We need a tray that carries one 3.5-inch drive in our server customer's front bays. Technicians call it a hot-swap tray, though their rule is to shut the server down first. They should push it home by hand and take it out with one hand, without tools and with no more than 10 N on the release, and see at a glance where to press. It has to stay put if someone tugs the front with 50 N. Plan for 100,000 a year at about 2.50 dollars each to make. Aim for 85 g without the drive.

The drive follows SFF-8301: 101.6 ±0.25 mm wide, up to 147 long and 26.1 high. It has four 6-32 side holes, 6.35 above its base, 28.5 and 130.1 from the connector end; screws may enter 2.4 to 3.6. Its own connector plugs into the server, so keep the rear open. The bay is 105 mm wide, and nothing may stand above or below the tallest drive. The left bay wall has a catch slot 7 high and 5 long, centred 16 above the drive's base, with its front edge 154 ahead of the connector end. The server door closes 170 ahead of that end.

It lives in indoor server-room air. The drive gives off 10 W, which the server's fans must carry away at a 15 °C rise. Static on the drive's case has to reach both bay walls before the connector mates. We're a press and plastics shop. Our presses can't coin, and they can't leave a web narrower than the sheet is thick.

# The design

## Three millimetres for two side walls

The widest drive is 101.85 mm and the bay is 105, so both sides of the tray and all their clearances share 3.15 mm. The tray also can't stand above or below the drive. That rules out a floor, so the carrier is an open U: a front plate and two rails, with the drive screwed between them. The drive's body then ties the rails together.

I set the inside width at 102.1. That leaves 0.25 in total round the widest drive. With 1.2 mm sheet the outside is 104.5, or 0.25 a side in the bay. Sheet of 1.5 would make it 105.1, which doesn't fit. Plastic rails this thin would be limp and would not conduct.

The rails are 26 high and 150 long, and end level with the drive's connector face. Their rear 50.5 mm steps down to 18.5 high, which saves about 7 g. Between its front drive screw and the ground spring's window, each rail also has an opening 20 long and 10 high. That leaves 16 mm of its height, as the window does, so the front plate is still the weakest place. The tail ends are bevelled 0.6 over 4 mm to find the bay.

## What sets the sheet

The tug of 50 N acts on a pull right of centre, while the catch slot holds the tray at the left. The front plate bends, and its weakest place is the first column of vents. I estimate about 250 MPa there, still to be tested. The strip, cold-rolled HC420LA, yields at 420. Sheet of 1.0 would save about 13 g, but stress goes with the inverse square of thickness: 250 x 1.44 = 360 MPa, too near yield for an untested estimate. So the frame is 1.2 mm HC420LA, and the openings in the rails make up for its mass.

## Holding and letting go

A folding cam lever would help to seat the connector, but it adds a lever, a pivot and their assembly to a 2.50 dollar product. I let the hand push directly and use a sliding latch. A slider runs across the front plate in a moulded housing, and its nose enters the catch slot.

At rest the nose stands 2.75 beyond the left rail. With the tray hard over to the right, it still bites 2.25. A 45 degree ramp on its rear lets the bay's edge push it in; the front face is square, so a tug can't cam it out. A stroke of 5 mm brings the nose 2.25 inside the rail's outer face. The slider's pad is 5 mm shorter than the window it moves in, so the window's ends are both stops.

The thumb presses a tab to the right while a finger hooks behind a fixed pull at the right end of the housing. The pull stands 14.8 ahead of the plate and leaves 5.2 to the door. The slider is blue and the housing black, so the place to press is plain.

A moulded spring leg would save a piece, but it would stay loaded for years and creep. I use a coil of 0.4 spring wire, 3.2 outside, with 18 active coils. Its rate is 81,500 x 0.4⁴ / (8 x 2.8³ x 18) = 0.66 N/mm. From a free length of 19.5 it works at 14.5 and 9.5, giving 3.3 and 6.6 N. A pin on the slider, 9 mm long, keeps it from buckling.

## Earthing across two gaps

With 0.25 of clearance on each side, rail and bay wall touch only by chance. Each rail therefore carries one strip of 301 stainless, 0.15 thick and 8 wide, that reaches both ways. Its root lies outside the rail, and the blade passes through a slot to the inside. The empty tray's spring tips stand 8.7 inward. A fitted drive presses them back, and the knee of each blade swings out through a window, about 1.6 beyond the rail. The knees sit 69 mm behind the front face, so they enter the bay with about that much travel left before the connector seats.

Root and blade lie in seats 0.3 deep, which leaves each 0.15 under the rail's face. Otherwise the root would rub on the bay. One spring shape, turned over, serves both sides.

## Screws that must not stand proud

A full-size 6-32 flat head, about 7 across, needs a 100 degree cone 1.5 deep, more than the sheet has. I choose the small head, 5.7 across, in a mouth of 6. It lies 0.1 under the face, and a 4 mm screw enters the drive by 2.9, within the 2.4 to 3.6 allowed.

## Air through the front

Carrying off 10 W at a 15 °C rise takes 10 / (1.2 x 1005 x 15) = 0.55 l/s. The plate right of the housing's foot has 25 hexagonal vents, 3.8 across flats, with 313 mm² of opening; the mean speed there is 1.8 m/s. At a pitch of 5.05 the webs are 1.25, just over the sheet's thickness. The longest drive starts only 1.8 behind the plate, so the air must turn over and under it.

## Making 100,000

The frame comes from a progressive die: holes, vents, trim and bends with an inside radius of 1. Our presses can't coin the spring seats or the countersinks, so a short milling operation cuts them and the tail bevels. The seats' ends run out at the cutter's 6 mm radius. Then the frame is deburred and zinc plated against rust. The ground spring has its own small progressive die and stays bare. Its inside bend radii are 0.6, four thicknesses, to suit hard strip.

The housing is moulded in PC-ABS V0, a flame-retardant grade, and drawn square to the plate, with walls mostly 1.5 to 2.2. The slider is moulded in acetal, which slides well on the housing, and is cored from behind. It has 0.2 of play on each face in its channel, which draft narrows a little above and below at the front.

Six pegs of the housing pass through the plate and are heat-staked. A 2 x 5 thread-forming screw at the root of the pull takes the prying there, and has 4 mm of grip. The staked heads reach 1.1 behind the plate and clear the longest drive by 0.7. The return spring is coiled from music wire. Only the housing screw and the drive screws are bought.

## Order of assembly

Thread the ground springs through the plated rails and spot-weld each root at four points, located by pins through two holes. This comes before any plastic is near. Slip the return spring on the slider's pin, squeeze it against the end of the housing's channel and lay the slider in from behind. Set the housing on the plate, drive the screw, then stake the pegs. The four drive screws are packed loose.

## Check against the brief

- **Drive fit and open rear:** met at nominal size, with 0.25 left round the widest drive. The stamped width may fall short by 0.2 at most, so it needs a gauge.
- **Height and door:** the door is met, with 5.2 left. The height is met only at nominal size, at 26 against 26.1. The rails' lower edge is level with the drive's base and their upper edge only 0.1 under the tallest drive's top, so a screw hole slightly off in height can put either one past the drive. Both edges have to be drawn in by the tolerances, still to be summed.
- **Bay width:** met by the rails, at 104.5 in 105. The nose and the spring knees stand out on purpose and give way.
- **Catch:** the square face sits 153.8 ahead of the connector end, 0.2 from the slot's edge. To be tested in a gauge bay.
- **Push home by hand:** to be tested. I estimate 12 N for the latch's ramp at a friction of 0.2, and 28 N at 0.3, on top of the connector.
- **Release under 10 N, one hand, no tools:** 6.6 N from the spring, under 8 with friction by estimate. To be tested.
- **50 N tug:** to be tested. Estimates are 250 MPa in the plate against 420, 21 MPa in the pull, and 157 N on the screw and its two nearest stakes, which should bear about 550. The nose sees about 35 MPa if loaded at its very tip, against some 65 for acetal.
- **Earthing:** contact comes in the right order; resistance to be tested.
- **Cooling:** vents sized, but the narrow turn behind them is to be tested.
- **Seen at a glance:** met by the blue slider.
- **Mass:** about 84.7 g at nominal size against 85, but over it once plated. At 13 g per 0.2 mm of sheet, strip only 0.005 too thick uses up the 0.3 g. Zinc 0.005 thick, a usual plating, adds about 0.6 g. The rails' openings have to be enlarged to make up for the zinc and the strip's tolerance. I keep the thicker sheet for the tug, and with closed rails the tray would miss the target at 88.5 g. Their two openings save 2 x 20 x 10 x 1.2 x 0.00785 = 3.8 g.
- **Cost:** not costed; pieces, milling and assembly have to be priced against 2.50 dollars before release. The lever-free latch, the single spring shape and the dies serve it; the milling works against it.

Other weak spots remain. An empty frame may yield from about 7 N sideways on a tail, so it needs care until a drive backs the rails. That stays open: a spacer between the tails has to be added for packing and handling, and isn't in the model yet. The widest frame on the narrowest drive may take a small set as the screws close the gap; the stress there has to be worked out before the width's tolerance is fixed. And the acetal slider, unlike the housing, is not flame-retardant. It stays acetal, since PBT would rub more, and the push on the ramp already climbs from 12 to 28 N as friction goes from 0.2 to 0.3. Safety rules for such equipment commonly exempt small moving parts, but whether they exempt this one in the customer's server must be confirmed before release.

design.py (build123d, millimetres) builds the pieces and their assembly, and ends with product, the parts list, where each made piece names the folder of its shop programs. Its other words: bodies: what moves as one, the first standing still; joins: how the copies of a body hold; joints: a tree, each at 0 in the pose drawn; flexible: thin and springy; stops: copies that meet at the end of a range; springs: their two ends; order: each copy with the way it comes from, and how far; show: about six seconds of the product at work; set: formed after fitting; beside: lies by the product; part_of: the larger machine; limbs: a latch, tab or flap that bends as part of its piece; yearly: how many are made in a year; spec: the ratings, loads, sizes and flows of such a product; turn: leaves its place by turning; tools: tool points with their payload.

FILE: design.py
"""Tray for a 3.5-inch drive: a stamped steel U, two ground springs, a moulded pull with a sliding latch, and the drive's four screws."""
from math import cos, radians, sin, tan

from build123d import *


# Drive faces, to SFF-8301 (3.5-inch form factor, 6-32 UNC side holes)
DRIVE_W, DRIVE_PLAY = 101.6, 0.5
SIDE_HOLE_END, SIDE_HOLE_PITCH, SIDE_HOLE_Z = 28.5, 101.6, 6.35
DRIVE_SCREW = (3.5, 4, 5.7, 100)  # 6-32 UNC small-head screw (the No. 4 flat head of ASME B18.6.3): thread, length, head, cone
SIDE_SINK = (3.9, 6, DRIVE_SCREW[3])  # hole, mouth and cone: that head lies 0.1 under the rail's face
LOOSE_X, LOOSE_Y = (-15, -5, 5, 15), 14  # the four drive screws come loose with the empty tray

# Frame: x across, y back from the front face, z up from the drive's base
SHEET, BEND_R = 1.2, 1
INNER = (DRIVE_W + DRIVE_PLAY) / 2
OUTER, RAIL_X = INNER + SHEET, INNER + SHEET / 2
HEIGHT, LENGTH, CORNER_R = 26, 150, 1.5
MID = HEIGHT / 2
TAIL_L, TAIL_H, STEP_R = 50.5, 18.5, 0.5
BEVEL_L, BEVEL_D = 4, 0.6  # leads each tail into the bay
NOTCH_X, NOTCH_W, NOTCH_D = 31.5, 11, 0.3  # where the strip's carriers are cut off
SIDE_HOLES = [(LENGTH - SIDE_HOLE_END - k * SIDE_HOLE_PITCH, SIDE_HOLE_Z) for k in (0, 1)]
LIGHT, LIGHT_Y = (20, 10, 1), 37.6  # opening that saves mass, midway between front drive screw and ground spring's window
VENT_AF = 3.8  # leaves webs as wide as the sheet is thick
VENT_PITCH, VENT_X, VENT_COLUMNS = 5.05, 16.7, (4, 3, 4, 3, 4, 3, 4)
VENTS = [(VENT_X + i * VENT_PITCH * cos(radians(30)), MID + (k - (n - 1) / 2) * VENT_PITCH)
         for i, n in enumerate(VENT_COLUMNS) for k in range(n)]

# Seat of a ground spring: places along the rail are measured from its slot
LEAF_Y, LEAF_Z = 89.6, 7.7
SLOT = (2.2, 8.6, 0.5)  # length, height, corner
WINDOW, WINDOW_Y = (26, 10, 1), -24.3
SEAT_H, SEAT_D, SEAT_R = 9.5, 0.3, 6  # milled, with ends that run out, as the die can't coin them
SEATS = [(OUTER - SEAT_D, 1, SLOT[0] / 2, 15.8), (INNER + SEAT_D, -1, -12.5, -SLOT[0] / 2)]  # for root and blade: floor, way it faces, from, to
JIG_D, JIG_HOLES = 2, (4.7, 11.1)  # the welding jig's pins pass through spring and rail
PATCH_D, PATCH_PITCH = 1.3, 3.2  # small enough for the same webs
ROW_END, ROW_NEAR, ROW_FAR = 1.8, 2.9, 5.3  # above and below the spring's middle
PATCH_ROWS = [(-9.4, 0, 3), (-7.8, ROW_NEAR, 2), (-9.4, ROW_FAR, 3),  # first hole, row, count
              (7.9, 0, 1), (14.3, 0, 1), (16.4, ROW_END, 1), (4.7, ROW_NEAR, 3), (3.1, ROW_FAR, 5)]
PATCH = [(y + k * PATCH_PITCH, z) for y, off, n in PATCH_ROWS for z in sorted({-off, off}) for k in range(n)]

# Ground spring: straight runs from root to tip, as length and slant toward the drive
LEAF_W, LEAF_T, LEAF_R, LEAF_CORNER_R = 8, 0.15, 0.6, 1
LEAF_ROOT, JOGGLE = 15.4, 55
LEAF_SWING = 22
JOGGLE_STEP = SHEET - 2 * SEAT_D + LEAF_T  # from one seat to the other
JOGGLE_L = JOGGLE_STEP / sin(radians(JOGGLE))
LEAF_RUNS = [(LEAF_ROOT, 0), (JOGGLE_L, JOGGLE), (11, 4), (9.5, 1), (12, 39), (2, 10)]

# Housing: x and y as the frame, z from its middle
HOUSING_X, HOUSING_H, HOUSING_D, OUTER_DRAFT = -49.3, 16.8, 5.5, 4
FACE_WALL, EDGE_R, ROOT_R, DRAFT = 1.5, 0.5, 0.3, 1
CHANNEL_H, CHANNEL_D = 12.4, HOUSING_D - FACE_WALL
CHANNEL_END = 13
PULL_CENTRE, PULL_R, PULL_WALL = (31.5, 4.3), 17.5, 2.2
PULL_RIM = [(6.5, -HOUSING_D), (11.3, -7.7), (30.5, -14.4)]  # the edge ribs' sweep
SCOOP_H, SCOOP_R, TIP_X, TIP_HOLLOW, TIP_R = 12.8, 2, 31.4, 2, 2.6
OPENING_X, OPENING_END, OPENING_STEP = -24.4, -2.2, (-15.3, -13.8)
OPENING_H = (8.2, 10.8)
RELIEF_X, RELIEF_W, RELIEF_D = 2.5, 9.5, 0.4  # shallow slit between top wall and plate
PEG_D, PEG_HOLE, PEG_Z, HEAD_D, HEAD_H = 2, 2.3, 7.3, 3.6, 1.1
PEG_L, PEG_LEAD = 3.4, 0.4  # as moulded, before staking
SCREW_X, SCREW_HEAD = 8.3, 4
SCREW_D, SCREW_L, SCREW_PITCH, SCREW_SUNK = 2, 5, 0.63, 0.2
PEGS = [(x, PEG_Z) for x in (-41.3, -19, SCREW_X)] + [(x, -PEG_Z) for x in (-41.3, -14.3, SCREW_X)]
SCREW_SINK, SCREW_CONE = (2.7, SCREW_HEAD + 2 * SCREW_SUNK, 90), (SCREW_HEAD - SCREW_D) / 2
BOSS_D, PILOT_D, PILOT_L = 5, 0.8 * SCREW_D, 4.5

# Slider, at rest, in the housing's coordinates
STROKE, PLAY = 5, 0.2
BAR_X, BAR_END, BAR_H = -47.5, -1.6, CHANNEL_H - 2 * PLAY
BAR_BACK, BAR_FRONT = -PLAY, PLAY - CHANNEL_D
NOSE_X, NOSE_H, NOSE_LAND, NOSE_RAMP = -55, 6, 0.6, 45  # enters the slot in the server maker's own bay
TAB_X, TAB_T, TAB_L, TAB_LEAN, TAB_H, TAB_TIP_H = -12, 2.8, 9.3, 0.9, 8, 6.4
PAD_FRONT = 0.1 - HOUSING_D
PAD_FACE = Plane((TAB_X, PAD_FRONT, 0), z_dir=(-tan(radians(DRAFT)), -1, 0))  # drafted for the mould's slide
TAB_RIB_W, TAB_RIB_H, TAB_RIB_L = 1, 1.4, 8.3
BAR_SKIN, BAR_WALL, BAR_RIBS, NOSE_CORE = 1, 1.5, (-44, -29, -15), -50.5

# Return spring: on a pin of the slider, behind the nose, between the screw's boss and the top wall
SPRING_D, SPRING_WIRE, SPRING_COILS, SPRING_FREE = 3.2, 0.4, 18, 19.5
SPRING_SEAT, SPRING_Y, SPRING_Z = CHANNEL_END - 0.1, -CHANNEL_D / 2, 4.3
SPRING_L = SPRING_SEAT - BAR_END
PIN_D, PIN_L, PIN_LEAD = 2, 9, 0.4


def front(y):
    """The plane at y whose sketches read as x and z, and which extrudes toward the viewer."""
    return Plane.XZ.offset(-y)


def countersink(hole, mouth, cone):
    CounterSinkHole(hole / 2, mouth / 2, depth=SHEET, counter_sink_angle=cone)


def make_frame():
    with BuildPart() as frame:
        # an overlong U in plan, which the side outline cuts down to length
        with BuildSketch():
            for half, y, radius, mode in ((OUTER, 0, BEND_R + SHEET, Mode.ADD), (INNER, SHEET, BEND_R, Mode.SUBTRACT)):
                with Locations((0, y + LENGTH)):
                    RectangleRounded(2 * half, 2 * LENGTH, radius, mode=mode)
        extrude(amount=HEIGHT)
        # side outline of the rails, with the opening that saves mass, window, slot and the holes round the spring's root
        with BuildSketch(Plane.YZ) as side:
            step = LENGTH - TAIL_L
            Polygon((0, 0), (LENGTH, 0), (LENGTH, TAIL_H), (step, TAIL_H), (step, HEIGHT), (0, HEIGHT), align=None)
            fillet(side.vertices().sort_by_distance((step, TAIL_H))[0], STEP_R)
            fillet([side.vertices().sort_by_distance(p)[0] for p in ((LENGTH, 0), (LENGTH, TAIL_H), (step, HEIGHT))], CORNER_R)
            with Locations((LIGHT_Y, MID)):
                RectangleRounded(*LIGHT, mode=Mode.SUBTRACT)
            with Locations((LEAF_Y, LEAF_Z)):
                RectangleRounded(*SLOT, mode=Mode.SUBTRACT)
                with Locations((WINDOW_Y, 0)):
                    RectangleRounded(*WINDOW, mode=Mode.SUBTRACT)
                with Locations(*PATCH):
                    Circle(PATCH_D / 2, mode=Mode.SUBTRACT)
                with Locations(*[(y, 0) for y in JIG_HOLES]):
                    Circle(JIG_D / 2, mode=Mode.SUBTRACT)
        extrude(amount=OUTER + 1, both=True, mode=Mode.INTERSECT)
        # the springs' seats, which keep root and blade under the rails' faces
        with BuildSketch(Plane.XY.offset(LEAF_Z)):
            for floor, way, start, end in SEATS:
                with Locations((floor + way * SEAT_R, LEAF_Y + (start + end) / 2)):
                    SlotCenterToCenter(end - start, 2 * SEAT_R, rotation=90)
            mirror(about=Plane.YZ)
        extrude(amount=SEAT_H / 2, both=True, mode=Mode.SUBTRACT)
        # bevels on the tails
        with BuildSketch():
            Polygon((OUTER, LENGTH - BEVEL_L), (OUTER, LENGTH), (OUTER - BEVEL_D, LENGTH), align=None)
            mirror(about=Plane.YZ)
        extrude(amount=HEIGHT, both=True, mode=Mode.SUBTRACT)
        # drive screws, sunk from outside
        with Locations(*[Plane((s * OUTER, y, z), z_dir=(s, 0, 0)) for s in (-1, 1) for y, z in SIDE_HOLES]):
            countersink(*SIDE_SINK)
        # front plate: vents, peg holes, notches, and the housing's screw sunk from inside
        with BuildSketch(front(0)):
            with Locations(*VENTS):
                RegularPolygon(VENT_AF / 2, 6, major_radius=False)
            with Locations(*[(x, MID + z) for x, z in PEGS]):
                Circle(PEG_HOLE / 2)
            with Locations((-NOTCH_X, HEIGHT), (NOTCH_X, HEIGHT)):
                Rectangle(NOTCH_W, 2 * NOTCH_D)
        extrude(amount=-SHEET, mode=Mode.SUBTRACT)
        with Locations(Plane((SCREW_X, SHEET, MID), z_dir=(0, 1, 0))):
            countersink(*SCREW_SINK)
    return frame.part


def leaf_line():
    """Corners of the ground spring's middle line. The origin is the middle of the rail's slot, +x points at the drive."""
    points = [(-JOGGLE_STEP / 2, LEAF_ROOT + JOGGLE_L / 2 * cos(radians(JOGGLE)))]
    for run, slant in LEAF_RUNS:
        x, y = points[-1]
        points.append((x + run * sin(radians(slant)), y - run * cos(radians(slant))))
    return points


def make_ground_spring():
    with BuildPart() as leaf:
        with BuildSketch():
            with BuildLine():
                FilletPolyline(*leaf_line(), radius=LEAF_R + LEAF_T / 2)
            trace(line_width=LEAF_T)
        extrude(amount=LEAF_W / 2, both=True)
        across = leaf.edges().filter_by(lambda e: abs(e.length - LEAF_T) < 1e-3).sort_by(Axis.Y)
        fillet(across[:2] + across[-2:], LEAF_CORNER_R)
        with BuildSketch(Plane.YZ):
            with Locations(*[(y, 0) for y in JIG_HOLES]):
                Circle(JIG_D / 2)
        extrude(amount=-SHEET, mode=Mode.SUBTRACT)
    return leaf.part


def stepped_outline(end, play=0):
    """The housing's opening; with play and a nearer end, the pad that slides in it."""
    narrow, wide = (h / 2 - play for h in OPENING_H)
    top = [(end, wide), (OPENING_STEP[1] + play, wide), (OPENING_STEP[0] + play, narrow), (OPENING_X, narrow)]
    with BuildSketch() as outline:
        Polygon(*top, *[(x, -z) for x, z in reversed(top)], align=None)
        fillet(outline.vertices(), EDGE_R)
    return outline.sketch


def housing_outside():
    """Housing and pull before they are hollowed."""
    half = HOUSING_H / 2
    with BuildPart() as body:
        # seen from the front: a bar with a hollowed tip
        with BuildSketch(front(0)) as outline:
            with BuildLine():
                Polyline((TIP_X, half), (HOUSING_X, half), (HOUSING_X, -half), (TIP_X, -half))
                ThreePointArc((TIP_X, -half), (TIP_X - TIP_HOLLOW, 0), (TIP_X, half))
            make_face()
            fillet(outline.vertices().group_by(Axis.X)[-1], TIP_R)
        extrude(amount=PULL_R, taper=OUTER_DRAFT)
        # seen from above: the face sweeps forward, and a fingertip hooks behind it
        with BuildSketch():
            with BuildLine():
                Polyline(PULL_RIM[2], (PULL_RIM[2][0], 1), (HOUSING_X - 1, 1), (HOUSING_X - 1, -HOUSING_D), PULL_RIM[0])
                rise = TangentArc(*PULL_RIM[:2], tangent=(1, 0))
                TangentArc(*PULL_RIM[1:], tangent=rise % 1)
            make_face()
            with Locations(PULL_CENTRE):
                Circle(PULL_R, mode=Mode.SUBTRACT)
        extrude(amount=HOUSING_H, both=True, mode=Mode.INTERSECT)
        rim = body.faces().filter_by(lambda f: f.normal_at().Y < -0.5)
        fillet([e for e in rim.edges() if sum(e in f.edges() for f in rim) == 1], EDGE_R)
        # the scoop between the pull's edge ribs
        with BuildPart(mode=Mode.SUBTRACT) as scoop:
            with BuildSketch(front(-HOUSING_D)):
                Rectangle(2 * TIP_X, SCOOP_H)
            extrude(amount=PULL_R, taper=-DRAFT)
            with Locations(PULL_CENTRE):
                Cylinder(PULL_R + PULL_WALL, HOUSING_H, mode=Mode.SUBTRACT)
            fillet(scoop.edges().filter_by(Axis.Z).group_by(Axis.Y)[-1].sort_by(Axis.X)[-1], SCOOP_R)
    return body.part


def make_housing(staked=True):
    with BuildPart() as housing:
        add(housing_outside())
        # channel for the slider, open to the left, round the screw's boss
        with BuildPart(mode=Mode.SUBTRACT) as channel:
            with BuildSketch(front(0)):
                with Locations((CHANNEL_END, 0)):
                    RectangleRounded(CHANNEL_END - HOUSING_X + 5, CHANNEL_H, EDGE_R, align=(Align.MAX, Align.CENTER))
            extrude(amount=CHANNEL_D, taper=DRAFT)
            with BuildSketch(front(-CHANNEL_D)):
                with Locations((SCREW_X, 0)):
                    Circle(BOSS_D / 2)
            extrude(amount=-CHANNEL_D, taper=DRAFT / 2, mode=Mode.SUBTRACT)
            fillet(channel.edges().group_by(Axis.Y)[0], ROOT_R)
        with BuildSketch(front(0)):
            with Locations((SCREW_X, 0)):
                Circle(PILOT_D / 2)
        extrude(amount=PILOT_L, taper=DRAFT / 2, mode=Mode.SUBTRACT)
        with BuildSketch(front(-CHANNEL_D)):
            add(stepped_outline(OPENING_END))
        extrude(amount=FACE_WALL, taper=DRAFT, mode=Mode.SUBTRACT)
        with Locations((RELIEF_X, 0, HOUSING_H / 2)):
            Box(RELIEF_W, 2 * RELIEF_D, HOUSING_H - CHANNEL_H + 1, mode=Mode.SUBTRACT)
        # pegs through the front plate: domed once staked, longer and pointed as moulded
        with BuildSketch(front(0)):
            with Locations(*PEGS):
                Circle(PEG_D / 2)
        extrude(amount=-SHEET if staked else -PEG_L, taper=DRAFT / 2)
        if staked:
            with Locations(*[(x, SHEET, z) for x, z in PEGS]):
                add(staked_head())
        else:
            chamfer(housing.edges().group_by(Axis.Y)[-1], PEG_LEAD)
    return housing.part


def staked_head():
    with BuildPart() as head:
        with BuildSketch():
            with BuildLine():
                Polyline((0, HEAD_H), (0, 0), (HEAD_D / 2, 0))
                TangentArc((0, HEAD_H), (HEAD_D / 2, 0), tangent=(1, 0))
            make_face()
        revolve(axis=Axis.Y)
    return head.part


def thumb_tab():
    """The tab curves a little toward the thumb, and has a rib on its far side."""
    tip = PAD_FRONT - TAB_L
    with BuildPart() as tab:
        with BuildSketch():
            with BuildLine():
                for x in (TAB_X, TAB_X + TAB_T):
                    TangentArc((x, BAR_FRONT), (x - TAB_LEAN, tip), tangent=(0, -1))
                Line((TAB_X, BAR_FRONT), (TAB_X + TAB_T, BAR_FRONT))
                Line((TAB_X - TAB_LEAN, tip), (TAB_X + TAB_T - TAB_LEAN, tip))
            make_face()
        extrude(amount=TAB_H, both=True)
        with BuildSketch(Plane.YZ):
            Polygon((tip, -TAB_TIP_H / 2), (BAR_FRONT, -TAB_H / 2), (BAR_FRONT, TAB_H / 2), (tip, TAB_TIP_H / 2), align=None)
        extrude(amount=2 * TAB_X, mode=Mode.INTERSECT)
        fillet(tab.edges().filter_by(lambda e: e.center().Y < PAD_FRONT), EDGE_R)
        with BuildPart() as rib:
            with BuildSketch(front(BAR_FRONT)):
                with Locations((TAB_X + TAB_T, 0)):
                    Rectangle(2 * TAB_RIB_W, TAB_RIB_H + 0.3)
            extrude(amount=TAB_RIB_L + BAR_FRONT - PAD_FRONT, taper=DRAFT)
            fillet(rib.edges().filter_by(Axis.Z).group_by(Axis.Y)[0].sort_by(Axis.X)[-1], TAB_RIB_W)
    return tab.part


def make_slider():
    depth = BAR_BACK - BAR_FRONT
    with BuildPart() as slider:
        # bar, with the nose above the middle
        top, bottom = BAR_H / 2, -BAR_H / 2
        with BuildSketch(front(BAR_FRONT)) as outline:
            Polygon((BAR_X, bottom), (BAR_END, bottom), (BAR_END, top), (NOSE_X, top), (NOSE_X, top - NOSE_H), (BAR_X, top - NOSE_H), align=None)
            fillet(outline.vertices(), EDGE_R)
        extrude(amount=-depth, taper=DRAFT)
        with BuildSketch(Plane.YZ):  # its long edges are rounded like the channel's corners
            with Locations((BAR_FRONT, 0)):
                RectangleRounded(2 * depth, BAR_H, EDGE_R, align=(Align.MIN, Align.CENTER))
        extrude(amount=NOSE_X - 1, mode=Mode.INTERSECT)
        with BuildSketch():  # lead-in for the bay's edge
            land = BAR_FRONT + NOSE_LAND
            Polygon((NOSE_X, land), (NOSE_X - land / tan(radians(NOSE_RAMP)), 0), (NOSE_X, 0), align=None)
        extrude(amount=BAR_H, both=True, mode=Mode.SUBTRACT)
        # cored from behind
        pockets = [(NOSE_CORE, BAR_RIBS[0] - BAR_WALL, top - NOSE_H / 2, NOSE_H - 2 * BAR_WALL),  # from x, to x, middle, height
                   (BAR_X - 1, BAR_RIBS[0] - BAR_WALL, (bottom + top - NOSE_H - 1) / 2, BAR_H - NOSE_H + 1),
                   *[(x0, x1 - BAR_WALL, 0, BAR_H - 2 * BAR_WALL) for x0, x1 in zip(BAR_RIBS, (*BAR_RIBS[1:], BAR_END))]]
        with BuildPart(mode=Mode.SUBTRACT) as cores:
            with BuildSketch(front(BAR_BACK)):
                for x0, x1, z, high in pockets:
                    with Locations(((x0 + x1) / 2, z)):
                        RectangleRounded(x1 - x0, high, EDGE_R)
            extrude(amount=depth - BAR_SKIN, taper=DRAFT)
            fillet(cores.edges().group_by(Axis.Y)[0], ROOT_R)
        # pin that carries the return spring
        with BuildSketch(Plane.YZ.offset(BAR_END + PIN_L)):
            with Locations((SPRING_Y, SPRING_Z)):
                Circle(PIN_D / 2)
        extrude(amount=-PIN_L - BAR_WALL / 2)
        chamfer(slider.edges().sort_by(Axis.X)[-1], PIN_LEAD)
        # pad: its ends are the stops
        with BuildSketch(front(BAR_FRONT)):
            add(stepped_outline(OPENING_END - STROKE, PLAY))
        extrude(amount=2 * FACE_WALL, taper=DRAFT)
        split(bisect_by=PAD_FACE, keep=Keep.BOTTOM)
        add(thumb_tab())
        pad = slider.faces().filter_by(lambda f: f.is_coplanar(PAD_FACE))[0]
        fillet(pad.inner_wires()[0].edges(), ROOT_R)
    return slider.part


def make_return_spring():
    with BuildPart() as spring:
        with BuildSketch():
            Circle(SPRING_D / 2)
            Circle(SPRING_D / 2 - SPRING_WIRE, mode=Mode.SUBTRACT)
        extrude(amount=SPRING_L)
    return spring.part


def flat_head_screw(thread, length, head, cone):
    with BuildPart() as screw:
        with BuildSketch(Plane.XZ):
            Polygon((0, 0), (0, -length), (thread / 2, -length), (thread / 2, (thread - head) / 2 / tan(radians(cone / 2))), (head / 2, 0), align=None)
        revolve()
        for plane in (Plane.XZ, Plane.YZ):  # cross recess
            with BuildSketch(plane):
                Polygon((-0.28 * head, 0), (-0.3, -0.3 * head), (0.3, -0.3 * head), (0.28 * head, 0), align=None)
            extrude(amount=head / 16, both=True, mode=Mode.SUBTRACT)
    return screw.part


def make_screw():
    return flat_head_screw(SCREW_D, SCREW_L, SCREW_HEAD, SCREW_SINK[2])


def make_drive_screw():
    return flat_head_screw(*DRIVE_SCREW)


if __name__ == "__main__":
    ground_spring, drive_screw = make_ground_spring(), make_drive_screw()
    assembly = Compound(children=[
        Location() * make_frame(),  # Frame-1
        Location((-RAIL_X, LEAF_Y, LEAF_Z)) * ground_spring,  # Ground spring-1
        Location((RAIL_X, LEAF_Y, LEAF_Z), (0, 180, 0)) * ground_spring,  # Ground spring-2
        Location((0, 0, MID)) * make_housing(),  # Housing-1
        Location((0, 0, MID)) * make_slider(),  # Slider-1
        Location((BAR_END, SPRING_Y, MID + SPRING_Z), (0, 90, 0)) * make_return_spring(),  # Return spring-1
        Location((SCREW_X, SHEET - SCREW_SUNK, MID), (-90, 0, 0)) * make_screw(),  # Screw-1
        *[Location((x, LOOSE_Y, 0), (180, 0, 0)) * drive_screw for x in LOOSE_X],  # Drive screw
    ])

DRIVE_SCREWS = [f"Drive screw-{n + 1}" for n in range(len(LOOSE_X))]
product = {
    "name": "3.5-inch drive tray",
    "yearly": 100000,
    "part_of": "server",
    "pieces": {
        "Frame": {"folder": "frame", "material": "structural steel S355", "finish": "zinc steel"},  # stands in for cold-rolled HC420LA, yield 420
        "Ground spring": {"folder": "ground_spring", "material": "stainless spring steel 301", "finish": "stainless steel", "flexible": True},  # extra-hard temper, yield 1275
        "Housing": {"folder": "housing", "material": "PC-ABS V0", "finish": "black plastic", "set": True},
        "Slider": {"folder": "slider", "material": "acetal (POM)", "finish": "#8f9cec plastic"},
        "Return spring": {"folder": "return_spring", "material": "spring steel", "finish": "steel"},  # music wire
        "Screw": {"bought": "countersunk thread-forming screw for plastics 2 x 5, cross recess", "material": "steel", "finish": "zinc steel", "grams": 0.15,
                  "threads": [{"male": True, "d": SCREW_D, "pitch": -SCREW_PITCH, "from": [0, 0, -SCREW_CONE], "to": [0, 0, -SCREW_L]}]},
        "Drive screw": {"bought": "drive screw 6-32 UNC x 4 mm, small flat head 5.7 (No. 4), 100 degrees, cross recess", "material": "steel", "finish": "zinc steel", "grams": 0.35},
    },
    "beside": DRIVE_SCREWS,
    "bodies": {"frame": ["Frame-1"], "slider": ["Slider-1"]},

    "joins": [["Ground spring-1", "Frame-1", "weld"], ["Ground spring-2", "Frame-1", "weld"],  # four resistance spot welds each, on the plated rail
              ["Housing-1", "Frame-1", "stake"]],  # six pegs, heat-staked once the screw is driven
    "joints": [{"name": "latch", "type": "slide", "on": "frame", "moves": "slider", "at": [TAB_X, SPRING_Y, MID], "axis": [1, 0, 0], "range": [0, STROKE]}],
    "stops": [{"joint": "latch", "at": end, "between": ["Slider-1", "Housing-1"]} for end in (0, STROKE)],
    "springs": [{"copy": "Return spring-1", "from": ["slider", [BAR_END, SPRING_Y, MID + SPRING_Z]], "to": ["frame", [SPRING_SEAT, SPRING_Y, MID + SPRING_Z]]}],

    "limbs": [{"name": name, "of": f"Ground spring-{n}", "box": [[-1, -40, -LEAF_W], [15, leaf_line()[3][1], LEAF_W]],
               "at": [s * (RAIL_X - leaf_line()[3][0]), LEAF_Y + leaf_line()[3][1], LEAF_Z], "axis": [0, 0, s], "range": [0, LEAF_SWING]}
              for n, s, name in ((1, -1, "left blade"), (2, 1, "right blade"))],
    "order": [
        {"put": ["Frame-1"]},
        *[{"put": [f"Ground spring-{n}"], "turn": {"at": [s * RAIL_X, LEAF_Y, LEAF_Z], "axis": [0, 0, -s], "angle": 90},
           "from": [-s, 0, 0], "travel": 20} for n, s in ((1, -1), (2, 1))],
        {"group": "sprung slider", "steps": [{"put": ["Slider-1"]}, {"put": ["Return spring-1"], "from": [1, 0, 0], "travel": 15}]},
        {"group": "latch", "steps": [{"put": ["Housing-1"]}, {"put": ["@sprung slider"], "from": [0, 1, 0], "travel": 20}]},
        {"put": ["@latch"], "from": [0, -1, 0], "travel": 15},
        {"put": ["Screw-1"], "from": [0, 1, 0], "travel": 10},
        {"put": DRIVE_SCREWS, "from": [0, 0, 1], "travel": 30},
    ],
    "show": [{"move": {"left blade": LEAF_SWING, "right blade": LEAF_SWING}, "seconds": 1},  # as a drive presses them
             {"move": {"latch": STROKE}, "seconds": 1.2}, {"move": {"latch": 0}, "seconds": 0.4},  # as it clicks into a bay
             {"move": {"latch": STROKE}, "seconds": 1.5}, {"move": {"latch": 0}, "seconds": 1},  # released by the thumb
             {"move": {"left blade": 0, "right blade": 0}, "seconds": 1}],
    "spec": {"size": [None, None, HEIGHT], "grams": 85,
             "mates": [["Frame-1", "drive 3.5 bay"]],
             "swap": {"pull": [0, -1, 0], "grip": "Housing-1", "release": "latch", "tools": False},
             "work": [{"drive": "latch", "by": "finger", "out": "latch", "travel": STROKE}],
             "loads": [{"on": "Housing-1", "newtons": 50, "way": [0, -1, 0], "at": [22, -10.4, MID]},
                       {"on": "Slider-1", "newtons": 50, "way": [0, 1, 0], "at": [NOSE_X + 1, BAR_FRONT, MID + (BAR_H - NOSE_H) / 2]}],
             "air": {"in": [0, -1, 0], "watts": 10, "rise": 15}},  # the drive's heat, carried off by the server's fans
}
